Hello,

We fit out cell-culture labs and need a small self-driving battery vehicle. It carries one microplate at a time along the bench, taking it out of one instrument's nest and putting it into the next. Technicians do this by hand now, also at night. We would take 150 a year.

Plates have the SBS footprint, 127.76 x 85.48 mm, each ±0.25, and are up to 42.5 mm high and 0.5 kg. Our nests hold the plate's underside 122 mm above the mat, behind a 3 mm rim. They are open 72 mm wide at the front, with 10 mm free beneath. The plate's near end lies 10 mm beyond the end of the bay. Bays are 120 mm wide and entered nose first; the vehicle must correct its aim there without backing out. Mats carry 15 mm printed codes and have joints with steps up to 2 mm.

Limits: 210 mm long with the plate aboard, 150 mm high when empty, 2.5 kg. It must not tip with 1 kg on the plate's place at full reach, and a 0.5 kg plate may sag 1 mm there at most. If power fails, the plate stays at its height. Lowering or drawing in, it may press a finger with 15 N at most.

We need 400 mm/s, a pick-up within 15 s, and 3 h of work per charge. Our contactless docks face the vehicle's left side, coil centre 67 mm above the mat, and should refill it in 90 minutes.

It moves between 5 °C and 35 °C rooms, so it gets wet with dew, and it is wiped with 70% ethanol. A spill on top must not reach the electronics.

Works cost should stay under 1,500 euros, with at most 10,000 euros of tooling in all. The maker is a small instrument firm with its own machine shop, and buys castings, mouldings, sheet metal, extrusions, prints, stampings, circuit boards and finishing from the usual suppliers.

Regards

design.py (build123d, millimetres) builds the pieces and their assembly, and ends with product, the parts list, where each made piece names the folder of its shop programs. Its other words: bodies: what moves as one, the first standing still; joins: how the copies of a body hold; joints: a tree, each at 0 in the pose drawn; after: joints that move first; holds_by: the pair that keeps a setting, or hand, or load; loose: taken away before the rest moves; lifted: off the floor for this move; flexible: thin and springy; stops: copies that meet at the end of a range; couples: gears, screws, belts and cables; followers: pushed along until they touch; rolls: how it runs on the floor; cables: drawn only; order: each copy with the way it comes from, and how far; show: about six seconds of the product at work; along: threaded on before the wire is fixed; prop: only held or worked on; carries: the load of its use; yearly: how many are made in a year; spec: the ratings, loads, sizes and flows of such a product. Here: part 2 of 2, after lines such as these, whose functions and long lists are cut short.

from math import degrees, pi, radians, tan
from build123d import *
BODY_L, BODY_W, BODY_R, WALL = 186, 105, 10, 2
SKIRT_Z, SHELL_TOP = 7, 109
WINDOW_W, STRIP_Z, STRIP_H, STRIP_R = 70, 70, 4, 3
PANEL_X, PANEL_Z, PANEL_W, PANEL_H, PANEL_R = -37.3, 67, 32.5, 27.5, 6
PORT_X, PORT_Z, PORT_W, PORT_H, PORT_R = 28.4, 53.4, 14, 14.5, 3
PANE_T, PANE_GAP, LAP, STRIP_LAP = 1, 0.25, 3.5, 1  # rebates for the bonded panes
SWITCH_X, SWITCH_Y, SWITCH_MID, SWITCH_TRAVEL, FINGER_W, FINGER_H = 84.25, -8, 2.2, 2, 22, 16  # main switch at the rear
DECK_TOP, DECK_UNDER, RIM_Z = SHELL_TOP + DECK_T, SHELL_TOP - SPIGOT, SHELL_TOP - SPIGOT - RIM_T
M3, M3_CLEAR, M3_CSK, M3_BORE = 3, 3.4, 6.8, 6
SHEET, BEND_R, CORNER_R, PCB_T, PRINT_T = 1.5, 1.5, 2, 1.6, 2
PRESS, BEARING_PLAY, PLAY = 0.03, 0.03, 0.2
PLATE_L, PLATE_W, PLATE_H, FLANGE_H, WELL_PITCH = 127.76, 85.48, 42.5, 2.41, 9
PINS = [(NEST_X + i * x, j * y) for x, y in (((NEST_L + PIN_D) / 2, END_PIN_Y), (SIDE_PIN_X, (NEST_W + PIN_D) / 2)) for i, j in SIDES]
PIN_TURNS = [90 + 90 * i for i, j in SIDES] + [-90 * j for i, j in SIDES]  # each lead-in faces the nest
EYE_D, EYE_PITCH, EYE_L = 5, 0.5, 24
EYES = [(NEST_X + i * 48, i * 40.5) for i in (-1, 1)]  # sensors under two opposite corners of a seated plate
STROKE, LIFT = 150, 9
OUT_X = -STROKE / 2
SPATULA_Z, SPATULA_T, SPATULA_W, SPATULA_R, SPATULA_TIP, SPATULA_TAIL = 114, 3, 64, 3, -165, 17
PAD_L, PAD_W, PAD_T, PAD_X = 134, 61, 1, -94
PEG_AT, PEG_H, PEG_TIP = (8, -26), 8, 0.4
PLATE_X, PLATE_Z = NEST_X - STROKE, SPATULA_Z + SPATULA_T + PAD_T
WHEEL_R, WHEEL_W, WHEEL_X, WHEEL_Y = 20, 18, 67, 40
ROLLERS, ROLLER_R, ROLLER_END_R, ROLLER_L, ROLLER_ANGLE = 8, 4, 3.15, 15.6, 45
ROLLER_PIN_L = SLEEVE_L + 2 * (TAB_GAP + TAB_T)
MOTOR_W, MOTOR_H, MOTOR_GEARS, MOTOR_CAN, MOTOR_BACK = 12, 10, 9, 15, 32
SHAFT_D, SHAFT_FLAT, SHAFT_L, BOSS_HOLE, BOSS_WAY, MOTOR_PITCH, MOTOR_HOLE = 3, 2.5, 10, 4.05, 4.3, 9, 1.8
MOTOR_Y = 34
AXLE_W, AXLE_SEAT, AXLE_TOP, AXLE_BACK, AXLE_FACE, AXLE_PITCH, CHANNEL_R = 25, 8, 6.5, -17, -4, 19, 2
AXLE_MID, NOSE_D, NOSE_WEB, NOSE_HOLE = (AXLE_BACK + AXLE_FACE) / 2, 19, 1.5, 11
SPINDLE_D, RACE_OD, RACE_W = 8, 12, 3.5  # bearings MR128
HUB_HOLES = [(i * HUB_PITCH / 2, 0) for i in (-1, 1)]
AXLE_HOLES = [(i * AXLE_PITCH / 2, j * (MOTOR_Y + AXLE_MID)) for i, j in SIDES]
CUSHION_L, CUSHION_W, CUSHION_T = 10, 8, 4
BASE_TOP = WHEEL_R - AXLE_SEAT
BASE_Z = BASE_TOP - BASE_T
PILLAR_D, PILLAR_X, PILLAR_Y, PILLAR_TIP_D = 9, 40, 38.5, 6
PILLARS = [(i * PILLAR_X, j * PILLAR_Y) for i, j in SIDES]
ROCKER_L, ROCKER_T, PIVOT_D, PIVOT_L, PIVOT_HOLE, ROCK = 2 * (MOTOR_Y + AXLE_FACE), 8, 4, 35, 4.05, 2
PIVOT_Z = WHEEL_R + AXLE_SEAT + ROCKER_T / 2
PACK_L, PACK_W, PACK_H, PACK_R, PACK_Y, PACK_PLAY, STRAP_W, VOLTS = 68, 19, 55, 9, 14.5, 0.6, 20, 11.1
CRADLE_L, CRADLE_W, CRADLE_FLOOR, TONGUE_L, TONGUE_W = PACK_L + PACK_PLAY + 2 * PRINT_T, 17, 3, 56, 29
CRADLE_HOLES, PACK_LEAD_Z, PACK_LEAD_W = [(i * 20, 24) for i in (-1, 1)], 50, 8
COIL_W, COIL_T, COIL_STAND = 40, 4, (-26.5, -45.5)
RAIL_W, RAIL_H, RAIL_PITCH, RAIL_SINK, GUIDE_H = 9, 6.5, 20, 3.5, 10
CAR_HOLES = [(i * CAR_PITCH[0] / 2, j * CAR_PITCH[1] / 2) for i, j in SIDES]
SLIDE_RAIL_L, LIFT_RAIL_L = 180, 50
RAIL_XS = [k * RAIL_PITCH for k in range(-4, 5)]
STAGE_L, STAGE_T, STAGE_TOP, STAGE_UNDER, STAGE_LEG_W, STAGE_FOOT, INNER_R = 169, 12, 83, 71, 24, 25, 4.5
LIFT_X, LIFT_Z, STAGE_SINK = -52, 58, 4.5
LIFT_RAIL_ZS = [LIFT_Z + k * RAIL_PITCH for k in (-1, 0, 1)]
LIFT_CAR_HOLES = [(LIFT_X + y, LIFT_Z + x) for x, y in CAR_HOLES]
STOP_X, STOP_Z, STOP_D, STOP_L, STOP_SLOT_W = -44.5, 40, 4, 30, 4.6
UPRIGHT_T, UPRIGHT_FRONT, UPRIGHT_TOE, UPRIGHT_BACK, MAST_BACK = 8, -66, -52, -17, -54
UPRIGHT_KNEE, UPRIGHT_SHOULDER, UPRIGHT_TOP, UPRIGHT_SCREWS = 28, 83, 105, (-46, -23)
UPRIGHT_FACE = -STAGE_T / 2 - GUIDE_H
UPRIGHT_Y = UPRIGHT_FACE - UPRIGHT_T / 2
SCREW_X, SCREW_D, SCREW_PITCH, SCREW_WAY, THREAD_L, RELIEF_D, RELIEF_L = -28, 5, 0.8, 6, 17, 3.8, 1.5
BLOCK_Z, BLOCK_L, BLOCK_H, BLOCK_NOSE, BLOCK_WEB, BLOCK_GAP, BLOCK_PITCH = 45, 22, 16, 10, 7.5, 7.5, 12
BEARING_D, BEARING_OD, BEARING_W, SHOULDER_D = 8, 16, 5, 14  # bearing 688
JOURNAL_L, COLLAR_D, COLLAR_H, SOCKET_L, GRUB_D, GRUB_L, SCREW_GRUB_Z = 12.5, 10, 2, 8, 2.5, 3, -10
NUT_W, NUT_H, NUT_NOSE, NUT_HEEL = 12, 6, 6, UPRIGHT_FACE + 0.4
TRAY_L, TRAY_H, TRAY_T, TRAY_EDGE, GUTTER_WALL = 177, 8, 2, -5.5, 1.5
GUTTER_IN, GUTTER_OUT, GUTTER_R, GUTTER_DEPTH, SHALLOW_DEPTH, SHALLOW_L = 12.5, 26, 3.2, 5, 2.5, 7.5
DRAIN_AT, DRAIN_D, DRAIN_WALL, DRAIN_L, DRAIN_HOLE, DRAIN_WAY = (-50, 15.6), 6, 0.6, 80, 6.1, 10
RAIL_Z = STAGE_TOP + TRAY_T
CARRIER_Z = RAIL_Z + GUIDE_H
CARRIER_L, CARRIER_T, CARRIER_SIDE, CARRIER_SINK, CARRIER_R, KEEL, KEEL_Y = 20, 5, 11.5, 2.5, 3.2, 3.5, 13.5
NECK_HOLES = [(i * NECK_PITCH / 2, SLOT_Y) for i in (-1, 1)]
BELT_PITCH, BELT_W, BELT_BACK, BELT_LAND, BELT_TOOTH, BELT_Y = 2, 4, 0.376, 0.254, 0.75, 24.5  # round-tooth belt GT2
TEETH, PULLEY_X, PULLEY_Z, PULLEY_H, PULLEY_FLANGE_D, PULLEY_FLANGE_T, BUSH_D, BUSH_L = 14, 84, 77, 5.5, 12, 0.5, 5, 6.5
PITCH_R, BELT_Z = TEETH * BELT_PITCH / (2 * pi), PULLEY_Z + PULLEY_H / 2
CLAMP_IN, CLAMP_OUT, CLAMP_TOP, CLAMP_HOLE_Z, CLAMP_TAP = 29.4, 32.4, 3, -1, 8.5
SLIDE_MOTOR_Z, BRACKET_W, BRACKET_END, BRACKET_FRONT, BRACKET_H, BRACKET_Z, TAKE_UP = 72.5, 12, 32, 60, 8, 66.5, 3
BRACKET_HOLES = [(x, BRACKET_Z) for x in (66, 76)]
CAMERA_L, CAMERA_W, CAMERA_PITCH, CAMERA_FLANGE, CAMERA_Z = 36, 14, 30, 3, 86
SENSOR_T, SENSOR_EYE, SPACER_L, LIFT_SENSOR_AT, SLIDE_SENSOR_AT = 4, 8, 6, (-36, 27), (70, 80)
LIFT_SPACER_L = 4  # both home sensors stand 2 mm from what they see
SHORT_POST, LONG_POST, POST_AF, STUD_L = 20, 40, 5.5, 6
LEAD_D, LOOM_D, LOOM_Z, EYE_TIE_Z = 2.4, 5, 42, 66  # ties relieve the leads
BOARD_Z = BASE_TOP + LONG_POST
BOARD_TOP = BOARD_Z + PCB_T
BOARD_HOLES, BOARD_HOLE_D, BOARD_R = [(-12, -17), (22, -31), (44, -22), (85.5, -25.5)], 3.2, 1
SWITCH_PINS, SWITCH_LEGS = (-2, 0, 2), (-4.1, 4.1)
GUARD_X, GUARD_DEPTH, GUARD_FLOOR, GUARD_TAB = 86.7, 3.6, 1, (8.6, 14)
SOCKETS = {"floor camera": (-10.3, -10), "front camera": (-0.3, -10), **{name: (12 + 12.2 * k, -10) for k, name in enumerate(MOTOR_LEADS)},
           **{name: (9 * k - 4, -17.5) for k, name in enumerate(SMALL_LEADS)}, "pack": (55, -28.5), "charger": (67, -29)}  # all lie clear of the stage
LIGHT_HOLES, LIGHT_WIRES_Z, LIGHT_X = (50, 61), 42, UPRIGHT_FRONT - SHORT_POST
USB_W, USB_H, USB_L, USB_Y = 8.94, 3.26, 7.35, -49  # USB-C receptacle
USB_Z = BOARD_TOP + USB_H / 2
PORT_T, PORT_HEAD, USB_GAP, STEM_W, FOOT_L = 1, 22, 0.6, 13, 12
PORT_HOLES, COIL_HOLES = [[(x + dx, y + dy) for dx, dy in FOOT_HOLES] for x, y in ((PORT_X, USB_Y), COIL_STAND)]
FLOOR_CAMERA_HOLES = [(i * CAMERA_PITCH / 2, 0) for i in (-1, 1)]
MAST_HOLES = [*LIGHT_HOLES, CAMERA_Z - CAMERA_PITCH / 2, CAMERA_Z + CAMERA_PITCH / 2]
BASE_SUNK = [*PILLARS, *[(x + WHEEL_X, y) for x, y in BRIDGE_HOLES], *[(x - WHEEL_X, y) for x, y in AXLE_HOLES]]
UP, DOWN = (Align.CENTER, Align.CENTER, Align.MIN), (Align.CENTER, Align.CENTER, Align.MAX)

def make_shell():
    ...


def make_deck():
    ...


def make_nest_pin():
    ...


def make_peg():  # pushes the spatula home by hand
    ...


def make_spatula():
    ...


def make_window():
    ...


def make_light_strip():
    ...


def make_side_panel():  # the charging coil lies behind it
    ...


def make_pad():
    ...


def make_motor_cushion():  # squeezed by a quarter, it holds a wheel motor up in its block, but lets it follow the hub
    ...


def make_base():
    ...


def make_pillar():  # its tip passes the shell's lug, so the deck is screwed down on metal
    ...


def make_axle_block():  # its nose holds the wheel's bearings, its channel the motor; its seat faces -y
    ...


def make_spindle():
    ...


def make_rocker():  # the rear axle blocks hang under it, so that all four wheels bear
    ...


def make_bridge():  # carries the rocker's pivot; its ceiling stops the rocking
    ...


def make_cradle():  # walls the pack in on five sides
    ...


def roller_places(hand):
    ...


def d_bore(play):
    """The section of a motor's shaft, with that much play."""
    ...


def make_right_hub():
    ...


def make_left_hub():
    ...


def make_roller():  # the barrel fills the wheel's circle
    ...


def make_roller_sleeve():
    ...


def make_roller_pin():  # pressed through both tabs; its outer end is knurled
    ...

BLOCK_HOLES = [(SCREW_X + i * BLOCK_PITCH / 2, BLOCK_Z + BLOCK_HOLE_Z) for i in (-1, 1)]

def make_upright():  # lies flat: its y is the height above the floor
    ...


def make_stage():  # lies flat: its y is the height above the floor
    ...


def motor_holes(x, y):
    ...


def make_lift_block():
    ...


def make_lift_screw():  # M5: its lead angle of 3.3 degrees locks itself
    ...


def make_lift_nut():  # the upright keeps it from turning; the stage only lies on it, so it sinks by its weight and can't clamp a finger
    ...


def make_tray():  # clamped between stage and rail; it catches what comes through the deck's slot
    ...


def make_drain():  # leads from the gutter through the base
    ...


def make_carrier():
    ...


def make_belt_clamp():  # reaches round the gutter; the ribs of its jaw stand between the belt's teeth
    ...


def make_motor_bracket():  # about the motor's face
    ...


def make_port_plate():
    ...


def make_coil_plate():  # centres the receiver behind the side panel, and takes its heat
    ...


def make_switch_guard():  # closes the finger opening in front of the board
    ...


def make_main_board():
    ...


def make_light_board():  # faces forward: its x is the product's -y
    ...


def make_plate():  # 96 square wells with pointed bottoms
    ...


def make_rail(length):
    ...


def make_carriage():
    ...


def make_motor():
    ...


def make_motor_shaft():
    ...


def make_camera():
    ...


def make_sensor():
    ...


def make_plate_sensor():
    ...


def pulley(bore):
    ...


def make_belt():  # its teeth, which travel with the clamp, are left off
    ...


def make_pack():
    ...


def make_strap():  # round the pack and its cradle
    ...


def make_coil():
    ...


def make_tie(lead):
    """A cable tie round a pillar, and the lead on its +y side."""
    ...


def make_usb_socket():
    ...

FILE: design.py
def make_switch():
    with BuildPart() as body:
        with Locations(Location((0, 0, SWITCH_MID), (90, 0, 0))):
            Box(8.2, 4, 4.5)
            with Locations((0, 0, 0.4)):
                Box(8.6, 2 * SWITCH_MID, 3.7)  # steel frame
            with Locations((0, 0, 2.25)):
                Box(SWITCH_TRAVEL + 2.2, 1.7, 2, mode=Mode.SUBTRACT)
        with Locations(*[(x, 0, -1.2) for x in SWITCH_PINS]):
            Box(0.6, 0.4, 4)
        with Locations(*[(x, 0, -1) for x in SWITCH_LEGS]):
            Box(0.3, 1.1, 4)
    return body.part


def make_switch_lever():
    with BuildPart() as lever:
        with Locations(Location((-SWITCH_TRAVEL / 2, -1.3, SWITCH_MID), (90, 0, 0))):
            Box(2, 1.5, 4.95, align=UP)
    return lever.part


def make_standoff(length):
    with BuildPart() as standoff:
        with BuildSketch():
            RegularPolygon(POST_AF / 2, 6, major_radius=False, rotation=90)
        extrude(amount=length)
        Cylinder(M3 / 2, STUD_L, align=DOWN)
        with Locations((0, 0, length)):
            Hole(M3 / 2, 6)
    return standoff.part


def make_screw(kind, d, length):
    """kind: cap (ISO 4762), button (ISO 7380), sunk (ISO 10642) or grub (ISO 4026)."""
    with BuildPart() as screw:
        Cylinder(d / 2, length, align=DOWN)
        chamfer(screw.edges().sort_by(Axis.Z)[0], 0.12 * d)
        top = {"cap": d, "button": 0.55 * d}.get(kind, 0)
        if kind == "cap":
            Cylinder({1.6: 1.5, 3: 2.75}[d], top, align=UP)
        if kind == "button":
            Cone(0.95 * d, 0.5 * d, top, align=UP)
        if kind == "sunk":
            Cone(d / 2, 1.12 * d, 0.62 * d, align=DOWN)
        with BuildSketch(Plane.XY.offset(top)):
            RegularPolygon({"cap": 0.42, "grub": 0.25}.get(kind, 0.33) * d, 6, major_radius=False)
        extrude(amount=-0.42 * d, mode=Mode.SUBTRACT)
    return screw.part


def make_ring(outer, inner, length):
    with BuildPart() as ring:
        Cylinder(outer / 2, length, align=UP)
        Hole(inner / 2)
    return ring.part


def make_dowel(d, length):
    with BuildPart() as dowel:
        Cylinder(d / 2, length, align=UP)
        chamfer(dowel.edges().filter_by(GeomType.CIRCLE), d / 10)
    return dowel.part


# Places: the z of each frame points the way that its name says
TO_LEFT, TO_RIGHT, TO_FLOOR = Rot(90, 0, 0), Rot(-90, 0, 0), Rot(180, 0, 0)
TO_FRONT = Plane(origin=(0, 0, 0), x_dir=(0, -1, 0), z_dir=(-1, 0, 0)).location
CORNERS = {"front left": (-1, -1), "front right": (-1, 1), "rear left": (1, -1), "rear right": (1, 1)}
MOTORS = [Pos(i * WHEEL_X, j * MOTOR_Y, WHEEL_R) * Rot(-90 * j, 0, 0) * Rot(0, 0, 90 - 90 * i * j) for i, j in CORNERS.values()]  # the rear blocks hang
WHEELS = [place * Pos(0, 0, WHEEL_Y - MOTOR_Y) for place in MOTORS]
RACES = [place * Pos(0, 0, NOSE_WEB + k * RACE_W) for place in MOTORS for k in (0, 1)]
ROLLER_PLACES = [wheel * place for wheel, (i, j) in zip(WHEELS, CORNERS.values()) for place in roller_places(-j)]  # one hand to a side: the wheels still set all three motions
LIFT_MOTOR, LIFT_SCREW = Pos(SCREW_X, 0, BLOCK_Z), Pos(SCREW_X, 0, BLOCK_Z + BLOCK_H)
BRACKET, DRIVE, IDLER = Pos(PULLEY_X, BELT_Y, SLIDE_MOTOR_Z), Pos(PULLEY_X, BELT_Y, PULLEY_Z) * Rot(0, 0, 90), Pos(-PULLEY_X, BELT_Y, PULLEY_Z)
SLIDE_MOTOR, BUSH = BRACKET * Rot(0, 0, 90), Pos(-PULLEY_X, BELT_Y, STAGE_TOP - BUSH_L)
LIFT_GUIDE = Plane(origin=(LIFT_X, UPRIGHT_FACE, LIFT_Z), x_dir=(0, 0, 1), z_dir=(0, 1, 0)).location
LIFT_SENSOR = Pos(LIFT_SENSOR_AT[0], UPRIGHT_FACE + LIFT_SPACER_L, LIFT_SENSOR_AT[1]) * TO_RIGHT * Rot(0, 0, 180)
SLIDE_SENSOR = Pos(SLIDE_SENSOR_AT[0], -STAGE_T / 2 - SPACER_L - SENSOR_T, SLIDE_SENSOR_AT[1]) * TO_RIGHT * Rot(0, 0, -90)
SWITCH = Pos(SWITCH_X, SWITCH_Y, BOARD_TOP) * Rot(0, 0, 90)
CRADLE = Pos(0, PACK_Y, BASE_TOP)
PACK = CRADLE * Pos(0, 0, CRADLE_FLOOR + PACK_H / 2)
GRUB_OUT = SHAFT_FLAT - SHAFT_D / 2 + GRUB_L
FLOOR_CAMERA_Z = BASE_TOP + SHORT_POST + CAMERA_FLANGE
LOOM_TIES = [Pos(i * PILLAR_X, -PILLAR_Y, LOOM_Z) * Rot(0, 0, -90) * Rot(0, 180, 0) for i in (-1, 1)]
EYE_TIE = Pos(PILLAR_X, PILLAR_Y, EYE_TIE_Z) * Rot(0, 0, -90) * Rot(0, 180, 0)

if __name__ == "__main__":
    motor, shaft, carriage, camera, sensor = make_motor(), make_motor_shaft(), make_carriage(), make_camera(), make_sensor()
    right_hub, left_hub, roller, sleeve, roller_pin = make_right_hub(), make_left_hub(), make_roller(), make_roller_sleeve(), make_roller_pin()
    axle_block, spindle, cushion = make_axle_block(), make_spindle(), make_motor_cushion()
    nest_pin, pillar, short_post, long_post = make_nest_pin(), make_pillar(), make_standoff(SHORT_POST), make_standoff(LONG_POST)
    button6, button8, sunk12, cap14 = make_screw("button", 3, 6), make_screw("button", 3, 8), make_screw("sunk", 3, 12), make_screw("cap", 3, 14)
    motor_screw, hub_screw = make_screw("cap", 1.6, 3), make_screw("sunk", 3, 6)
    assembly = Compound(children=[
        Pos(0, 0, 0) * make_shell(),  # Shell
        Pos(PANE_T - BODY_L / 2, 0, STRIP_Z + STRIP_H) * TO_FRONT * make_window(),  # Window
        Pos(PANE_T - BODY_L / 2, 0, STRIP_Z) * TO_FRONT * make_light_strip(),  # Light strip
        Pos(PANEL_X, PANE_T - BODY_W / 2, PANEL_Z) * TO_LEFT * make_side_panel(),  # Side panel
        Pos(0, 0, SHELL_TOP) * make_deck(),  # Deck
        *[Pos(x, y, DECK_TOP) * Rot(0, 0, turn) * nest_pin for (x, y), turn in zip(PINS, PIN_TURNS)],  # Nest pin
        *[Pos(x, y, DECK_TOP) * make_plate_sensor() for x, y in EYES],  # Plate sensor
        *[Pos(x, y, DECK_TOP) * make_screw("sunk", 3, 10) for x, y in PILLARS],  # Deck screw
        Pos(0, 0, BASE_Z) * make_base(),  # Base
        *[Pos(x, y, BASE_TOP) * pillar for x, y in PILLARS],  # Pillar
        *[Pos(x, y, BASE_Z) * TO_FLOOR * sunk12 for x, y in BASE_SUNK],  # Base screw
        Pos(WHEEL_X, 0, BASE_TOP) * make_bridge(),  # Bridge
        Pos(WHEEL_X, 0, PIVOT_Z) * make_rocker(),  # Rocker
        Pos(WHEEL_X - PIVOT_L / 2, 0, PIVOT_Z) * Rot(0, 90, 0) * make_dowel(PIVOT_D, PIVOT_L),  # Pivot pin
        *[Pos(WHEEL_X + x, y, PIVOT_Z + ROCKER_T / 2) * cap14 for x, y in AXLE_HOLES],  # Rocker screw
        *[place * axle_block for place in MOTORS],  # Axle block
        *[place * make_ring(RACE_OD, 10.1, RACE_W) for place in RACES],  # Wheel bearing outer ring
        *[place * make_ring(10, SPINDLE_D, RACE_W) for place in RACES],  # Wheel bearing inner ring
        *[place * spindle for place in MOTORS],  # Spindle
        *[place * motor for place in MOTORS],  # Wheel motor
        *[place * shaft for place in MOTORS],  # Wheel motor shaft
        *[place * Pos(0, -AXLE_SEAT, AXLE_BACK + CUSHION_W / 2) * TO_RIGHT * cushion for place in MOTORS],  # Motor cushion
        *[place * right_hub for place in WHEELS[0::2]],  # Right-hand hub
        *[place * left_hub for place in WHEELS[1::2]],  # Left-hand hub
        *[place * Pos(x, y, WHEEL_W / 2) * hub_screw for place in WHEELS for x, y in HUB_HOLES],  # Hub screw
        *[place * roller for place in ROLLER_PLACES],  # Roller
        *[place * sleeve for place in ROLLER_PLACES],  # Roller sleeve
        *[place * Pos(0, 0, -ROLLER_PIN_L / 2) * roller_pin for place in ROLLER_PLACES],  # Roller pin
        CRADLE * make_cradle(),  # Cradle
        *[CRADLE * Pos(x, y, CRADLE_FLOOR) * make_screw("sunk", 3, 8) for x, y in CRADLE_HOLES],  # Cradle screw
        PACK * make_pack(),  # Battery pack
        PACK * make_strap(),  # Battery strap
        Pos(*COIL_STAND, BASE_TOP) * make_coil_plate(),  # Coil plate
        *[Pos(x, y, BASE_TOP + SHEET) * button6 for x, y in COIL_HOLES],  # Coil plate screw
        Pos(PANEL_X, COIL_STAND[1], PANEL_Z) * TO_LEFT * make_coil(),  # Charging receiver
        Pos(0, UPRIGHT_FACE, 0) * TO_LEFT * make_upright(),  # Upright
        *[Pos(x, UPRIGHT_Y, BASE_Z) * TO_FLOOR * make_screw("sunk", 4, 12) for x in UPRIGHT_SCREWS],  # Upright screw
        LIFT_GUIDE * make_rail(LIFT_RAIL_L),  # Lift rail
        LIFT_GUIDE * carriage,  # Lift carriage
        *[LIFT_GUIDE * Pos(z - LIFT_Z, 0, RAIL_H - RAIL_SINK) * make_screw("cap", 3, 10) for z in LIFT_RAIL_ZS],  # Lift rail screw
        Pos(STOP_X, UPRIGHT_FACE - UPRIGHT_T, STOP_Z) * TO_RIGHT * make_dowel(STOP_D, STOP_L),  # Stop pin
        LIFT_MOTOR * make_lift_block(),  # Lift block
        *[Pos(x, UPRIGHT_FACE - UPRIGHT_T, z) * TO_LEFT * cap14 for x, z in BLOCK_HOLES],  # Block screw
        LIFT_MOTOR * motor,  # Lift motor
        LIFT_MOTOR * shaft,  # Lift motor shaft
        *[place * Pos(x, y, SHEET) * motor_screw for place in (LIFT_MOTOR, SLIDE_MOTOR) for x, y in motor_holes(0, 0)],  # Motor screw
        LIFT_SCREW * Pos(0, 0, -BEARING_W) * make_ring(BEARING_OD, 10.7, BEARING_W),  # Bearing outer ring
        LIFT_SCREW * Pos(0, 0, -BEARING_W) * make_ring(10.6, BEARING_D, BEARING_W),  # Bearing inner ring
        LIFT_SCREW * make_lift_screw(),  # Lift screw
        LIFT_SCREW * Pos(0, GRUB_OUT, SCREW_GRUB_Z) * TO_RIGHT * make_screw("grub", GRUB_D, GRUB_L),  # Set screw
        Pos(SCREW_X, 0, STAGE_UNDER) * make_lift_nut(),  # Lift nut
        Pos(0, STAGE_T / 2, 0) * TO_LEFT * make_stage(),  # Stage
        *[Pos(x, STAGE_T / 2 - STAGE_SINK, z) * TO_RIGHT * make_screw("cap", 3, 10) for x, z in LIFT_CAR_HOLES],  # Stage screw
        Pos(0, 0, STAGE_TOP) * make_tray(),  # Tray
        Pos(*DRAIN_AT, STAGE_TOP + TRAY_H - GUTTER_DEPTH - DRAIN_L) * make_drain(),  # Drain
        Pos(0, 0, RAIL_Z) * make_rail(SLIDE_RAIL_L),  # Slide rail
        Pos(OUT_X, 0, RAIL_Z) * carriage,  # Slide carriage
        *[Pos(x, 0, RAIL_Z + RAIL_H - RAIL_SINK) * make_screw("cap", 3, 12) for x in RAIL_XS],  # Slide rail screw
        Pos(OUT_X, 0, CARRIER_Z) * make_carrier(),  # Carrier
        *[Pos(OUT_X + x, y, CARRIER_Z + CARRIER_T - CARRIER_SINK) * make_screw("button", 3, 5) for x, y in CAR_HOLES],  # Carrier screw
        Pos(OUT_X, 0, CARRIER_Z) * make_belt_clamp(),  # Belt clamp
        *[Pos(OUT_X + x, CLAMP_OUT, CARRIER_Z + CLAMP_HOLE_Z) * TO_RIGHT * make_screw("sunk", 3, 14) for x, y in NECK_HOLES],  # Clamp screw
        BRACKET * make_motor_bracket(),  # Motor bracket
        *[Pos(x, STAGE_T / 2 + SHEET, z) * TO_RIGHT * button8 for x, z in BRACKET_HOLES],  # Bracket screw
        SLIDE_MOTOR * motor,  # Slide motor
        SLIDE_MOTOR * shaft,  # Slide motor shaft
        DRIVE * pulley(d_bore(2 * BEARING_PLAY)),  # Drive pulley
        IDLER * pulley(Circle(BUSH_D / 2 + PRESS)),  # Idler pulley
        BUSH * make_ring(BUSH_D, M3 + PRESS, BUSH_L),  # Idler bush
        BUSH * TO_FLOOR * make_screw("button", 3, 12),  # Idler screw
        Pos(0, BELT_Y, BELT_Z) * make_belt(),  # Belt
        Pos(OUT_X, 0, SPATULA_Z) * make_spatula(),  # Spatula
        *[Pos(OUT_X + x, y, SPATULA_Z + SPATULA_T) * button8 for x, y in NECK_HOLES],  # Spatula screw
        Pos(OUT_X + PAD_X, 0, SPATULA_Z + SPATULA_T) * make_pad(),  # Pad
        Pos(OUT_X + PEG_AT[0], PEG_AT[1], SPATULA_Z + SPATULA_T) * make_peg(),  # Peg
        Pos(PLATE_X, 0, PLATE_Z) * make_plate(),  # Deep-well plate
        *[place * sensor for place in (LIFT_SENSOR, SLIDE_SENSOR)],  # Home sensor
        LIFT_SENSOR * TO_FLOOR * make_ring(6, BOARD_HOLE_D, LIFT_SPACER_L),  # Lift sensor spacer
        LIFT_SENSOR * Pos(0, 0, SENSOR_T) * make_screw("button", 3, 12),  # Lift sensor screw
        SLIDE_SENSOR * Pos(0, 0, SENSOR_T) * make_ring(6, BOARD_HOLE_D, SPACER_L),  # Sensor spacer
        SLIDE_SENSOR * TO_FLOOR * make_screw("button", 3, 16),  # Slide sensor screw
        Pos(UPRIGHT_FRONT, UPRIGHT_Y, CAMERA_Z) * TO_FRONT * camera,  # Front camera
        Pos(0, 0, FLOOR_CAMERA_Z) * TO_FLOOR * Rot(0, 0, 90) * camera,  # Floor camera
        *[Pos(UPRIGHT_FRONT - CAMERA_FLANGE, UPRIGHT_Y, z) * TO_FRONT * button8 for z in MAST_HOLES[2:]],  # Front camera screw
        *[Pos(x, y, FLOOR_CAMERA_Z) * button8 for x, y in FLOOR_CAMERA_HOLES],  # Floor camera screw
        *[Pos(x, y, BASE_TOP) * short_post for x, y in FLOOR_CAMERA_HOLES],  # Camera standoff
        *[Pos(UPRIGHT_FRONT, UPRIGHT_Y, z) * TO_FRONT * short_post for z in LIGHT_HOLES],  # Light standoff
        Pos(LIGHT_X, 0, 0) * TO_FRONT * make_light_board(),  # Light board
        *[Pos(LIGHT_X - PCB_T, UPRIGHT_Y, z) * TO_FRONT * button6 for z in LIGHT_HOLES],  # Light board screw
        *[Pos(x, y, BASE_TOP) * long_post for x, y in BOARD_HOLES],  # Board standoff
        Pos(0, 0, BOARD_Z) * make_main_board(),  # Main board
        *[Pos(x, y, BOARD_TOP) * button6 for x, y in BOARD_HOLES[:-1]],  # Main board screw
        Pos(PORT_X, USB_Y, USB_Z) * make_usb_socket(),  # USB socket
        SWITCH * make_switch(),  # Switch
        SWITCH * make_switch_lever(),  # Switch lever
        Pos(GUARD_X, SWITCH_Y, BOARD_TOP + SWITCH_MID) * make_switch_guard(),  # Switch guard
        Pos(*BOARD_HOLES[-1], BOARD_TOP + PRINT_T) * button8,  # Guard screw
        Pos(PORT_X, USB_Y, BASE_TOP) * make_port_plate(),  # Port plate
        *[Pos(x, y, BASE_TOP + PORT_T) * button6 for x, y in PORT_HOLES],  # Port plate screw
        *[place * make_tie(LOOM_D) for place in LOOM_TIES],  # Loom tie
        EYE_TIE * make_tie(LEAD_D),  # Sensor tie
    ])


def copies(name, *numbers):
    return [f"{name}-{n}" for n in numbers or (1,)]


def upto(name, last, first=1):
    return copies(name, *range(first, last + 1))


def point(place, *at):
    return [round(v, 4) for v in (place * Pos(*at)).position]


def way(place, *along):
    return [round(b - a, 4) for a, b in zip(point(place, 0, 0, 0), point(place, *along))]


def put(names, side=None, travel=30, **more):
    return {"put": names, **({"from": list(side), "travel": travel} if side else {}), **more}


def made(folder, material, finish, *threads):
    return {"folder": folder, "material": material, "finish": finish, **({"threads": list(threads)} if threads else {})}


def unit(name, material, finish, grams, *threads):
    return {"bought": name, "material": material, "finish": finish, "grams": grams, **({"threads": list(threads)} if threads else {})}


def thread(male, d, pitch, start, end):
    return {"male": male, "d": d, "pitch": pitch, "from": list(start), "to": list(end)}


def gear_motor(name, kind):
    sold = f"micro metal gear motor N20{kind}, encoder"
    return {name: unit(sold, "steel", "zinc steel", 10.5, *[thread(False, 1.6, 0.35, (x, y, 0), (x, y, -1.5)) for x, y in motor_holes(0, 0)]), f"{name} shaft": unit(sold, "steel", "steel", 1.5)}


def guide(name, length):
    sold, steel = f"profile rail and carriage miniature 9, stainless, {length} long, 1.86 kN", "hardened stainless steel 440C"
    return {f"{name} rail": unit(sold, steel, "ground steel", round(0.38 * length)),
            f"{name} carriage": unit(sold, steel, "ground steel", 16, *[thread(False, M3, 0.5, (x, y, GUIDE_H), (x, y, GUIDE_H - 3)) for x, y in CAR_HOLES])}


def standoff(length):
    return unit(f"male-female hexagon standoff M3 x {length} + {STUD_L}, 5.5 across flats, aluminium", "aluminium", "aluminium", round(0.07 * length, 1),
                thread(True, M3, 0.5, (0, 0, 0), (0, 0, -STUD_L)), thread(False, M3, 0.5, (0, 0, length), (0, 0, length - 6)))


def cable(socket, d, *stations, body="frame", held=1):
    """A lead through the stations, of which the first are held on that body, and down into its socket on the main board."""
    path = [Vector(p) for p in (*stations, (*SOCKETS[socket], BOARD_TOP + 7), (*SOCKETS[socket], BOARD_TOP + 1))]
    runs = [(b - a).normalized() for a, b in zip(path, path[1:])]
    ways = [(a + b).normalized() for a, b in zip(runs[:1] + runs, runs + runs[-1:])]
    return {"d": d, "finish": "black rubber", "through": [[body if k < held else "frame", [round(v, 2) for v in p], [round(v, 2) for v in w]] for k, (p, w) in enumerate(zip(path, ways))]}


def tied(place, lead, *heights):
    return [point(Pos(0, 0, z) * place, 0, (PILLAR_D + lead) / 2, 0) for z in heights]


ALU, STAINLESS, FREE_STAINLESS = "aluminium 6061-T6", "stainless steel 304", "stainless steel 303"
ABOVE, BELOW, LEFT, RIGHT, FRONT, REAR = (0, 0, 1), (0, 0, -1), (0, -1, 0), (0, 1, 0), (-1, 0, 0), (1, 0, 0)
HUBS = dict(zip(CORNERS, ("Right-hand hub-1", "Left-hand hub-1", "Right-hand hub-2", "Left-hand hub-2")))
ROLLERS_OF = {corner: range(k * ROLLERS + 1, (k + 1) * ROLLERS + 1) for k, corner in enumerate(CORNERS)}
LIFT_TURN, SLIDE_TURN = 360 * LIFT / SCREW_PITCH, degrees(STROKE / PITCH_R)
ENCODER = MOTOR_GEARS + MOTOR_CAN + 2.5

# Two looms rise at the left pillars and cross the board at OVER; their leads are drawn on one line
OVER = BOARD_TOP + 10
FRONT_LOOM = [(-22, -32, 28), *tied(LOOM_TIES[0], LOOM_D, -6, 8), (-22, -33, OVER - 2), (-8, -26, OVER)]
REAR_LOOM = [(50.5, -19, 21), (49.5, -28, 29), *tied(LOOM_TIES[1], LOOM_D, -2, 12), (46, -33, OVER), (44, -22, OVER)]
ROUND_UPRIGHT = [(-14, -10, 17), (-5, -13, 19), (-7, -26, 22)]


def wheel_steps(k, corner):  # each roller comes from the mould with its sleeve in it
    steps = [put([HUBS[corner]])]
    for n in ROLLERS_OF[corner]:
        steps += [{"group": f"roller {n}", "steps": [put(copies("Roller sleeve", n)), put(copies("Roller", n), way(ROLLER_PLACES[n - 1], 0, 0, 1), 20)]},
                  put([f"@roller {n}"], way(ROLLER_PLACES[n - 1], 1, 0, 0), 15), put(copies("Roller pin", n), way(ROLLER_PLACES[n - 1], 0, 0, 1), 25)]
    return [{"group": corner, "steps": steps}, put([f"@{corner}"], way(MOTORS[k], 0, 0, 1)), put(copies("Hub screw", 2 * k + 1, 2 * k + 2), way(MOTORS[k], 0, 0, 1))]


def axle_steps(k, corner):
    out = way(MOTORS[k], 0, 0, 1)
    return {"group": f"{corner} axle", "steps": [
        put([f"Axle block-{k + 1}"]), *[put([f"Wheel bearing outer ring-{n}", f"Wheel bearing inner ring-{n}"], out) for n in (2 * k + 1, 2 * k + 2)], put([f"Spindle-{k + 1}"], out),
        put([f"Wheel motor-{k + 1}", f"Wheel motor shaft-{k + 1}"], path=[way(MOTORS[k], 0, -1.45, 0), way(MOTORS[k], 0, 0, -40)]), *wheel_steps(k, corner)]}


AXLE_STEPS = [axle_steps(k, corner) for k, corner in enumerate(CORNERS)]
WHEEL_BEARING = "ball bearing MR128, 8 x 12 x 3.5, stainless, sealed"
IDLER_PULLEY = f"timing idler pulley GT2, {TEETH} teeth, {BELT_W} mm belt, on a bearing bush, bore 3"

product = {
    "name": "Autonomous microplate rover",
    "yearly": 150,
    "pieces": {
        "Shell": made("shell", "resin", "white paint"),  # a tough resin under two-part paint
        "Window": made("window", "PC", "#38383a plastic"),  # the window is tinted and the light strip opal; both let light through
        "Light strip": made("light_strip", "PC", "#0a0af0 plastic"),
        "Side panel": made("side_panel", "PC", "black plastic"),
        "Deck": made("deck", ALU, "black anodised"),
        "Nest pin": made("nest_pin", FREE_STAINLESS, "stainless steel"),
        "Spatula": made("spatula", ALU, "aluminium"),
        "Pad": made("pad", "rubber EPDM", "black rubber"),
        "Peg": made("peg", ALU, "aluminium"),
        "Port plate": made("port_plate", "aluminium 5052-H32", "black anodised"),
        "Coil plate": made("coil_plate", "aluminium 5052-H32", "black anodised"),
        "Switch guard": made("switch_guard", "PA12", "white plastic"),
        "Base": made("base", STAINLESS, "stainless steel"),
        "Pillar": made("pillar", ALU, "aluminium"),
        "Axle block": made("axle_block", ALU, "aluminium"),
        "Spindle": made("spindle", FREE_STAINLESS, "stainless steel"),
        "Motor cushion": made("motor_cushion", "foam", "black foam"),  # soft closed-cell EPDM sponge
        "Rocker": made("rocker", ALU, "aluminium"),
        "Bridge": made("bridge", ALU, "aluminium"),
        "Cradle": made("cradle", "PA12", "white plastic"),
        "Right-hand hub": made("right_hub", "PA12", "#9db4bc plastic"),
        "Left-hand hub": made("left_hub", "PA12", "#9db4bc plastic"),
        "Roller": made("roller", "TPU", "#2a3fa6 plastic"),
        "Roller sleeve": made("roller_sleeve", "brass C260", "brass"),
        "Roller pin": made("roller_pin", FREE_STAINLESS, "stainless steel"),
        "Upright": made("upright", ALU, "aluminium"),
        "Lift block": made("lift_block", ALU, "aluminium"),
        "Lift screw": made("lift_screw", FREE_STAINLESS, "stainless steel", thread(True, SCREW_D, SCREW_PITCH, (0, 0, COLLAR_H + RELIEF_L), (0, 0, COLLAR_H + THREAD_L))),
        "Lift nut": made("lift_nut", "acetal (POM)", "white plastic", thread(False, SCREW_D, SCREW_PITCH, (0, 0, -NUT_H), (0, 0, 0))),
        "Stage": made("stage", ALU, "aluminium"),
        "Tray": made("tray", ALU, "black anodised"),
        "Drain": made("drain", STAINLESS, "stainless steel"),
        "Carrier": made("carrier", ALU, "black anodised"),
        "Belt clamp": made("belt_clamp", "PA12", "white plastic"),
        "Motor bracket": made("motor_bracket", STAINLESS, "stainless steel"),
        "Main board": made("main_board", "FR4", "green"),
        "Light board": made("light_board", "FR4", "green"),
        **gear_motor("Wheel motor", " high-power, 12 V, 330 rpm, 0.13 N m and 0.75 A at stall"), **gear_motor("Lift motor", ", 12 V, 300 rpm"), **gear_motor("Slide motor", ", 12 V, 150 rpm"),
        **guide("Lift", LIFT_RAIL_L), **guide("Slide", SLIDE_RAIL_L),
        "Wheel bearing outer ring": unit(WHEEL_BEARING, "hardened stainless steel 440C", "ground steel", 0.6),
        "Wheel bearing inner ring": unit(WHEEL_BEARING, "hardened stainless steel 440C", "ground steel", 0.4),
        "Belt": {**unit(f"timing belt round-tooth 2 mm, {BELT_W} wide, endless, {4 * PULLEY_X + TEETH * BELT_PITCH} long", "rubber", "black rubber", 2), "flexible": True},
        "Drive pulley": unit(f"timing pulley GT2, {TEETH} teeth, {BELT_W} mm belt, D bore 3", "aluminium", "aluminium", 0.8),
        "Idler pulley": unit(IDLER_PULLEY, "aluminium", "aluminium", 0.6),
        "Idler bush": unit(IDLER_PULLEY, "sintered bronze", "bronze", 0.6),
        "Deep-well plate": {**unit("96 deep-well microplate, 2 ml square wells, SBS footprint", "PP", "clear", 105), "prop": True},
        "Battery pack": unit("lithium-ion battery pack 3S, three 18650 cells, 11.1 V 2.6 Ah, with protection, balancer and thermistor", "steel cans in a sleeve", "blue plastic", 145),
        "Battery strap": {**unit("hook-and-loop strap 20 x 250", "fabric", "black fabric", 3), "flexible": True},
        "Charging receiver": unit("inductive charging receiver with coil and 3S lithium charger, 12.6 V 1.5 A", "ferrite", "black plastic", 18),
        **dict.fromkeys(("Loom tie", "Sensor tie"), {**unit("cable tie 2.5 x 100, nylon, 80 N", "pa66", "black plastic", 0.2), "flexible": True}),
        "Stop pin": unit(f"hardened dowel pin {STOP_D} m6 x {STOP_L}, steel, ISO 8734", "hardened steel, 60 HRC", "ground steel", 2.96),
        "Front camera": unit("marker-reading camera module, M12 lens, serial, 3.3 V 0.5 W", "ABS", "black plastic", 10),
        "Floor camera": unit("marker-reading camera module with lamps, M12 lens, serial, 3.3 V 0.6 W", "ABS", "black plastic", 10),
        "Home sensor": unit("reflective optical sensor, 1 to 4 mm, 3.3 V, three leads", "PBT", "black plastic", 1),
        "Plate sensor": unit("convergent-beam optical sensor M5 x 0.5, 3 to 9 mm, IP67, 9 to 30 V, NPN, with plug", "stainless steel", "stainless steel", 3,
                             thread(True, EYE_D, EYE_PITCH, (0, 0, 0), (0, 0, 4 - EYE_L))),
        "Sensor spacer": unit(f"round spacer for M3, 6 x 3.2 x {SPACER_L}, aluminium", "aluminium", "aluminium", 0.3),
        "Lift sensor spacer": unit(f"round spacer for M3, 6 x 3.2 x {LIFT_SPACER_L}, aluminium", "aluminium", "aluminium", 0.2),
        "USB socket": unit("USB-C receptacle, 16 pins, board mount", "stainless steel", "stainless steel", 1),
        "Switch": unit("slide switch SPDT, 8.6 x 4.4, 2 mm travel, lever 4, right angle", "zinc steel", "zinc steel", 0.37),
        "Switch lever": unit("slide switch SPDT, 8.6 x 4.4, 2 mm travel, lever 4, right angle", "pom", "black plastic", 0.04),
        "Camera standoff": standoff(SHORT_POST), "Light standoff": standoff(SHORT_POST), "Board standoff": standoff(LONG_POST),
        **{name: {"bought": size} for size, names in {
            "BEARING 688": ["Bearing outer ring", "Bearing inner ring"],
            "ISO2338 4x35": ["Pivot pin"], "ISO4026 M2.5x3": ["Set screw"],
            "ISO4762 M1.6x3": ["Motor screw"], "ISO4762 M3x10": ["Lift rail screw", "Stage screw"], "ISO4762 M3x12": ["Slide rail screw"], "ISO4762 M3x14": ["Block screw", "Rocker screw"],
            "ISO7380 M3x5": ["Carrier screw"], "ISO7380 M3x6": ["Light board screw", "Main board screw", "Port plate screw", "Coil plate screw"],
            "ISO7380 M3x8": ["Front camera screw", "Floor camera screw", "Bracket screw", "Spatula screw", "Guard screw"],
            "ISO7380 M3x12": ["Idler screw", "Lift sensor screw"], "ISO7380 M3x16": ["Slide sensor screw"], "ISO10642 M3x6": ["Hub screw"], "ISO10642 M3x8": ["Cradle screw"],
            "ISO10642 M3x10": ["Deck screw"], "ISO10642 M3x12": ["Base screw"], "ISO10642 M3x14": ["Clamp screw"], "ISO10642 M4x12": ["Upright screw"]}.items() for name in names},
    },
    "bodies": {
        "frame": ["Base-1"],
        "rear axle": ["Rocker-1", *upto("Rocker screw", 4), *[c for name in ("Axle block", "Wheel motor", "Motor cushion") for c in copies(name, 3, 4)], *upto("Wheel bearing outer ring", 8, 5)],
        **{corner: [HUBS[corner], f"Spindle-{k + 1}", f"Wheel motor shaft-{k + 1}", *copies("Roller pin", *ROLLERS_OF[corner]),
                    *copies("Wheel bearing inner ring", 2 * k + 1, 2 * k + 2), *copies("Hub screw", 2 * k + 1, 2 * k + 2)] for k, corner in enumerate(CORNERS)},
        **{f"roller {n}": [f"Roller-{n}", f"Roller sleeve-{n}"] for numbers in ROLLERS_OF.values() for n in numbers},
        "lift screw": ["Lift screw-1", "Lift motor shaft-1", "Bearing inner ring-1", "Set screw-1"],
        "nut": ["Lift nut-1"],
        "stage": ["Stage-1", "Lift carriage-1", "Tray-1", "Drain-1", "Slide rail-1", "Home sensor-2", "Sensor spacer-1", "Slide sensor screw-1", "Motor bracket-1", "Slide motor-1", "Idler bush-1",
                  "Idler screw-1", "Belt-1", *copies("Motor screw", 3, 4), *upto("Bracket screw", 2), *upto("Stage screw", 4), *upto("Slide rail screw", 9)],
        "spatula": ["Spatula-1", "Pad-1", "Peg-1", "Carrier-1", "Slide carriage-1", "Belt clamp-1", *upto("Clamp screw", 2), *upto("Carrier screw", 4), *upto("Spatula screw", 2)],
        "drive pulley": ["Drive pulley-1", "Slide motor shaft-1"],
        "idler": ["Idler pulley-1"],
        "plate": ["Deep-well plate-1"],
        "switch lever": ["Switch lever-1"],
    },
    "joins": [  # screws, standoffs and the plate sensors also have locking adhesive on their threads
        *[[name, "Shell-1", "glue"] for name in ("Window-1", "Light strip-1", "Side panel-1")],
        *[[name, "Deck-1", "press"] for name in upto("Nest pin", 8)],
        ["Pad-1", "Spatula-1", "glue"], ["Charging receiver-1", "Coil plate-1", "glue"], ["Drain-1", "Tray-1", "glue"], ["Bearing inner ring-1", "Lift screw-1", "glue"],
        ["Peg-1", "Spatula-1", "press"], ["Pivot pin-1", "Bridge-1", "press"], ["Stop pin-1", "Upright-1", "press"],
        ["Drive pulley-1", "Slide motor shaft-1", "glue"],  # the flat carries the torque
        ["USB socket-1", "Main board-1", "solder"], ["Switch-1", "Main board-1", "solder"],
        ["Battery strap-1", "Cradle-1", "tie"], ["Battery strap-1", "Battery pack-1", "tie"],  # the strap closes by hook and loop
        ["Loom tie-1", "Pillar-1", "tie"], ["Loom tie-2", "Pillar-3", "tie"], ["Sensor tie-1", "Pillar-4", "tie"],
        *[[f"Motor cushion-{n}", seat, "glue"] for n, seat in enumerate(("Base-1", "Base-1", "Rocker-1", "Rocker-1"), 1)],
        *[[f"Wheel bearing {ring} ring-{n}", f"{seat}-{(n + 1) // 2}", "glue"] for ring, seat in (("outer", "Axle block"), ("inner", "Spindle")) for n in range(1, 9)],
        *[[f"Roller pin-{n}", HUBS[corner], "press"] for corner in CORNERS for n in ROLLERS_OF[corner]],
        *[[f"Roller-{n}", f"Roller sleeve-{n}", "overmould"] for corner in CORNERS for n in ROLLERS_OF[corner]],
    ],

    "joints": [
        {"name": "lift", "type": "slide", "on": "frame", "moves": "stage", "at": [LIFT_X, -STAGE_T / 2, LIFT_Z], "axis": [0, 0, 1], "range": [0, LIFT]},
        {"name": "nut", "type": "slide", "on": "frame", "moves": "nut", "at": [SCREW_X, 0, STAGE_UNDER], "axis": [0, 0, 1], "range": [0, LIFT]},
        {"name": "lift motor", "type": "hinge", "on": "frame", "moves": "lift screw", "at": point(LIFT_SCREW, 0, 0, 0), "axis": [0, 0, -1], "range": [0, LIFT_TURN]},
        {"name": "slide", "type": "slide", "on": "stage", "moves": "spatula", "at": [OUT_X, 0, CARRIER_Z], "axis": [1, 0, 0], "range": [0, STROKE]},
        # Only a plate has to be lifted over the pins first: the empty spatula slides at any height
        {"name": "slide motor", "type": "hinge", "on": "stage", "moves": "drive pulley", "at": point(DRIVE, 0, 0, 0), "axis": [0, 0, -1], "range": [0, SLIDE_TURN], "after": {"lift motor": LIFT_TURN}},
        {"name": "idler", "type": "hinge", "on": "stage", "moves": "idler", "at": point(IDLER, 0, 0, 0), "axis": [0, 0, -1]},
        {"name": "plate", "type": "slide", "on": "spatula", "moves": "plate", "at": [PLATE_X, 0, PLATE_Z], "axis": [0, 0, 1], "range": [0, 20], "loose": True},
        {"name": "switch", "type": "slide", "on": "frame", "moves": "switch lever", "at": [SWITCH_X, SWITCH_Y, BOARD_TOP + SWITCH_MID], "axis": [0, 1, 0], "range": [0, SWITCH_TRAVEL]},
        # An uneven floor rocks the axle while the rover stands on it
        {"name": "rocker", "type": "hinge", "on": "frame", "moves": "rear axle", "at": [WHEEL_X, 0, PIVOT_Z], "axis": [1, 0, 0], "range": [-ROCK, ROCK], "holds_by": "load", "lifted": True},
        *[{"name": corner, "type": "hinge", "on": "frame" if k < 2 else "rear axle", "moves": corner, "at": point(WHEELS[k], 0, 0, 0), "axis": [0, 1, 0]} for k, corner in enumerate(CORNERS)],
        *[{"name": f"roller {n}", "type": "hinge", "on": corner, "moves": f"roller {n}", "at": point(ROLLER_PLACES[n - 1], 0, 0, 0), "axis": way(ROLLER_PLACES[n - 1], 0, 0, 1)}
          for corner in CORNERS for n in ROLLERS_OF[corner]],
    ],
    "stops": [*[{"joint": "lift", "at": at, "between": ["Stage-1", "Stop pin-1"]} for at in (0, LIFT)],
              *[{"joint": "slide", "at": at, "between": ["Belt clamp-1", "Tray-1"]} for at in (0, STROKE)],
              *[{"joint": "rocker", "at": at, "between": ["Rocker-1", "Bridge-1"]} for at in (-ROCK, ROCK)]],
    "couples": [{"follows": "nut", "drive": "lift motor", "ratio": LIFT / LIFT_TURN, "between": ["Lift nut-1", "Lift screw-1"]},
                {"follows": "idler", "drive": "slide motor", "between": ["Idler pulley-1", "Drive pulley-1"], "belt": "Belt-1"},
                {"follows": "slide", "drive": "slide motor", "ratio": STROKE / SLIDE_TURN, "between": ["Belt clamp-1", "Drive pulley-1"], "belt": "Belt-1"}],
    "followers": [{"joint": "lift", "between": ["Stage-1", "Lift nut-1"], "toward": -1}],
    "rolls": {"along": [1, 0, 0], "wheels": [[corner, *copies("Roller", *ROLLERS_OF[corner])] for corner in CORNERS]},  # it also drives sideways and turns
    "carries": [{"on": ["Pad-1"], "newtons": 6.4}],
    "cables": [
        cable("front left", LEAD_D, (6 - WHEEL_X, ENCODER - MOTOR_Y, WHEEL_R), (-50, -10, 16), *ROUND_UPRIGHT, *FRONT_LOOM, (9, -15, OVER)),
        cable("front right", LEAD_D, (6 - WHEEL_X, MOTOR_Y - ENCODER, WHEEL_R), (-55, 2, 17), (-46, -10, 16), *ROUND_UPRIGHT, *FRONT_LOOM, (20, -15, OVER)),
        cable("rear left", LEAD_D, (WHEEL_X - 6, ENCODER - MOTOR_Y, WHEEL_R), (57.5, -11, 20), (54, -14.5, 20), *REAR_LOOM, (39, -14, OVER), body="rear axle"),
        cable("rear right", LEAD_D, (WHEEL_X - 6, MOTOR_Y - ENCODER, WHEEL_R), (57.5, 11, 20), (54, 14.5, 20), (46, 14, 18), (44, -10, 17), *REAR_LOOM, (47, -14, OVER), body="rear axle"),
        cable("lift", LEAD_D, (SCREW_X + 6, 0, BLOCK_Z - ENCODER), (-19.5, -5, 18), *ROUND_UPRIGHT, *FRONT_LOOM, (56, -15, OVER)),
        # The leads of the slide's motor and sensor only follow the lift
        cable("slide", LEAD_D, (PULLEY_X - MOTOR_H / 2, BELT_Y, SLIDE_MOTOR_Z - ENCODER), (66, 22, 47), (54, 14, 57), (52, 0, OVER), (62, -11, OVER + 2), body="stage"),
        cable("slide sensor", 1.6, point(SLIDE_SENSOR, -4, 0, 2), (64, -17, 70), (50, -24, 72), (36, -20, OVER + 2), body="stage"),
        cable("lift sensor", 1.6, point(LIFT_SENSOR, -4, 0, 2), (-22, -11, 24), *ROUND_UPRIGHT[1:], *FRONT_LOOM, (2, -21, OVER)),
        cable("front plate", 2, (*EYES[0], DECK_TOP - EYE_L), (-64, -37, 77), (-45, -30, 72), (-10, -29, 68), (10, -22, OVER)),
        cable("rear plate", 2, (*EYES[1], DECK_TOP - EYE_L), (30, 44, 80), (42, 46.5, 77), *tied(EYE_TIE, LEAD_D, 4, -3), (47, 30, 59), (44, 4, OVER), (27, -13, OVER + 2)),
        cable("floor camera", 2, (0, -4, FLOOR_CAMERA_Z), (-1, -12, 38), (-6, -25, 33), *FRONT_LOOM, (-10, -15, OVER)),
        cable("light", 1.6, (LIGHT_X, UPRIGHT_Y, LIGHT_WIRES_Z), (-70, -27, 45), (-48, -28, 36), (-32, -30, 29), *FRONT_LOOM[1:], (-5, -22, OVER)),
        cable("front camera", 2, (UPRIGHT_FRONT - 5, UPRIGHT_Y - CAMERA_W / 2, CAMERA_Z), (-62, -30, 83), (-18, -27, 67), (-3, -15, OVER)),
        cable("charger", LEAD_D, (PANEL_X + COIL_W / 2, COIL_STAND[1] - COIL_T / 2, 80), (-10, -43, 80), (22, -28, 76), (60, -29, 70)),
        cable("pack", 3, (PACK_L / 2, PACK_Y + PACK_W / 2, BASE_TOP + PACK_LEAD_Z), (41, 22, 62), (49, 4, 65), (53, -22, 68)),
    ],
    "order": [  # the leads are plugged in before they are tied, the plate sensors' as the deck goes on
        put(["Base-1"]), put(upto("Motor cushion", 2), ABOVE), *AXLE_STEPS[:2], put(["@front left axle"], ABOVE, 50), put(["@front right axle"], ABOVE, 50), put(upto("Base screw", 12, 9), BELOW),
        {"group": "rear drive", "steps": [
            put(["Bridge-1"]), put(["Rocker-1"], BELOW), put(["Pivot pin-1"], REAR, 40), put(copies("Motor cushion", 3, 4), BELOW), *AXLE_STEPS[2:],
            put(["@rear left axle"], BELOW, 50), put(["@rear right axle"], BELOW, 50), put(upto("Rocker screw", 4), ABOVE)]},
        put(["@rear drive"], ABOVE, 50), put(upto("Base screw", 8, 5), BELOW),
        put(["Cradle-1"], ABOVE), put(upto("Cradle screw", 2), ABOVE),
        put([*upto("Camera standoff", 2), *upto("Board standoff", 4)], ABOVE, 50),
        put(["Floor camera-1"], ABOVE, 50), put(upto("Floor camera screw", 2), ABOVE),
        put(["Port plate-1", "Coil plate-1"], ABOVE, 60), put([*upto("Port plate screw", 2), *upto("Coil plate screw", 2)], ABOVE, 80), put(["Charging receiver-1"], LEFT),
        {"group": "main board", "steps": [put(["Main board-1"]), put(["USB socket-1"], ABOVE), put(["Switch-1", "Switch lever-1"], ABOVE)]},
        put(["@main board"], path=[[0, 1.2, 0], [0, 0, 40]]), put(["Switch guard-1"], REAR), put([*upto("Main board screw", 3), "Guard screw-1"], ABOVE),
        {"group": "lift drive", "steps": [
            put(["Lift block-1"]), put(["Lift motor-1", "Lift motor shaft-1"], BELOW), put(upto("Motor screw", 2), ABOVE),
            put(["Bearing outer ring-1", "Bearing inner ring-1"], ABOVE), put(["Lift screw-1"], ABOVE), put(["Set screw-1"], RIGHT), put(["Lift nut-1"], ABOVE)]},
        {"group": "tray", "steps": [put(["Tray-1"]), put(["Drain-1"], BELOW)]},
        {"group": "slide drive", "steps": [
            put(["Motor bracket-1"]), put(["Slide motor-1", "Slide motor shaft-1"], BELOW), put(copies("Motor screw", 3, 4), ABOVE), put(["Drive pulley-1"], ABOVE)]},
        {"group": "lift", "steps": [
            put(["Upright-1"]), put(["Lift rail-1", "Lift carriage-1"], RIGHT), put(copies("Lift rail screw", 1, 3), RIGHT),
            put(["Lift rail screw-2"], RIGHT, aside={"Lift carriage-1": [0, 0, 18]}), put(["Lift sensor spacer-1"], RIGHT), put(["Home sensor-1"], RIGHT), put(["Lift sensor screw-1"], RIGHT),
            put(["@lift drive"], RIGHT), put(upto("Block screw", 2), LEFT), put(["Stage-1"], ABOVE, 90), put(upto("Stage screw", 4), RIGHT), put(["Stop pin-1"], LEFT, 40),
            put(["@tray"], ABOVE, 100), put(["Slide rail-1", "Slide carriage-1"], ABOVE),
            put(upto("Slide rail screw", 9, 3), ABOVE), put(upto("Slide rail screw", 2), ABOVE, aside={"Slide carriage-1": [STROKE / 2, 0, 0]}),
            put(["Sensor spacer-1"], LEFT), put(["Home sensor-2"], LEFT), put(["Slide sensor screw-1"], LEFT),
            put(["Carrier-1"], ABOVE), put(upto("Carrier screw", 4), ABOVE), put(["@slide drive"], RIGHT, 40), put(upto("Bracket screw", 2), RIGHT, 40),
            # The belt comes in the clamp's jaw, and the idler goes into its loop; then the bracket is drawn back
            put(["Belt clamp-1"], RIGHT), put(upto("Clamp screw", 2), RIGHT), put(["Idler pulley-1", "Idler bush-1"], BELOW), put(["Idler screw-1"], BELOW), put(["Belt-1"], in_place="threaded"),
            put(["Front camera-1"], FRONT), put(upto("Front camera screw", 2), FRONT), put(upto("Light standoff", 2), FRONT),
            put(["Light board-1"], FRONT), put(upto("Light board screw", 2), FRONT)]},
        put(["@lift"], ABOVE, 90), put(upto("Upright screw", 2), BELOW),
        put(upto("Pillar", 4), ABOVE, 100), put(upto("Base screw", 4), BELOW), put([*upto("Loom tie", 2), "Sensor tie-1"], in_place="tied"),
        put(["Battery pack-1"], RIGHT, 50), put(["Battery strap-1"], in_place="tied"),
        {"group": "shell", "steps": [put(["Shell-1"]), put(["Light strip-1"], FRONT), put(["Window-1"], FRONT), put(["Side panel-1"], LEFT)]},
        put(["@shell"], ABOVE, 120),
        {"group": "deck", "steps": [put(["Deck-1"]), put(upto("Nest pin", 8), ABOVE), put(upto("Plate sensor", 2), BELOW)]},
        put(["@deck"], ABOVE, 40), put(upto("Deck screw", 4), ABOVE),
        {"group": "spatula", "steps": [put(["Spatula-1"]), put(["Pad-1"], ABOVE), put(["Peg-1"], ABOVE)]},
        put(["@spatula"], ABOVE), put(upto("Spatula screw", 2), ABOVE), put(["Deep-well plate-1"], ABOVE),
    ],
    "show": [
        {"light": True, "move": {"lift motor": LIFT_TURN}, "seconds": 0.7}, {"move": {"slide motor": SLIDE_TURN}, "seconds": 1.3}, {"move": {"lift motor": 0}, "seconds": 0.6},
        {"move": {"roll": 120}, "seconds": 1.2},
        {"move": {"lift motor": LIFT_TURN}, "seconds": 0.6}, {"move": {"slide motor": 0}, "seconds": 1.3}, {"move": {"lift motor": 0}, "seconds": 0.6},
    ],
    "spec": {
        "size": [None, BODY_W, None], "grams": 2000, "volts": VOLTS, "watts": 6.5, "run_hours": 3,
        "mates": [["Deep-well plate-1", "SBS plate"], ["Deep-well plate-1", "wells 96"], ["Deck-1", "SBS nest"]],
        "wetted": ["Deep-well plate-1"], "meets": ["water", "ethanol"], "range_c": [4, 39],
        "work": [{"drive": "lift motor", "by": "motor", "out": "lift", "travel": LIFT, "newtons": 6.4, "rated": 10},
                 {"drive": "slide motor", "by": "motor", "out": "slide", "travel": STROKE, "newtons": 2, "rated": 20}],
        "loads": [{"on": "Spatula-1", "newtons": 6.4, "way": [0, 0, -1], "at": [PLATE_X, 0, SPATULA_Z + SPATULA_T]}],
        "acts": [
            {"act": "switch on", "joint": "switch", "from": SWITCH_TRAVEL, "to": 0, "grip": "Switch lever-1", "at": [SWITCH_X + 5.5, SWITCH_Y - 1, BOARD_TOP + SWITCH_MID], "hold": "Shell-1",
             "by": ["the detent of the bought switch"], "curve": [[2, 0], [1.5, 2], [1, 0.5], [0.4, -0.5], [0, 2]], "source": "data sheet"},
            {"act": "put the plate on", "joint": "plate", "from": 20, "to": 0, "grip": "Deep-well plate-1", "at": [PLATE_X, -PLATE_W / 2, PLATE_Z + FLANGE_H / 2], "hold": "Shell-1",
             "by": ["weight"], "curve": [[20, -1], [0, -1]], "source": "worked"},
            {"act": "lift the plate off", "joint": "plate", "from": 0, "to": 20, "grip": "Deep-well plate-1", "at": [PLATE_X, -PLATE_W / 2, PLATE_Z + FLANGE_H / 2], "hold": "Shell-1",
             "by": ["weight"], "curve": [[0, 1], [20, 1]], "source": "worked"},
            {"act": "push the spatula home", "joint": "slide", "from": 0, "to": STROKE, "grip": "Peg-1", "at": [OUT_X + PEG_AT[0], PEG_AT[1], SPATULA_Z + SPATULA_T + PEG_H / 2], "hold": "Shell-1",
             "by": ["back-driven gearbox of the bought motor", "grease"], "curve": [[0, 0], [1, 7], [5, 5], [STROKE - 1, 5], [STROKE, 10]], "source": "worked"},
        ],
    },
}
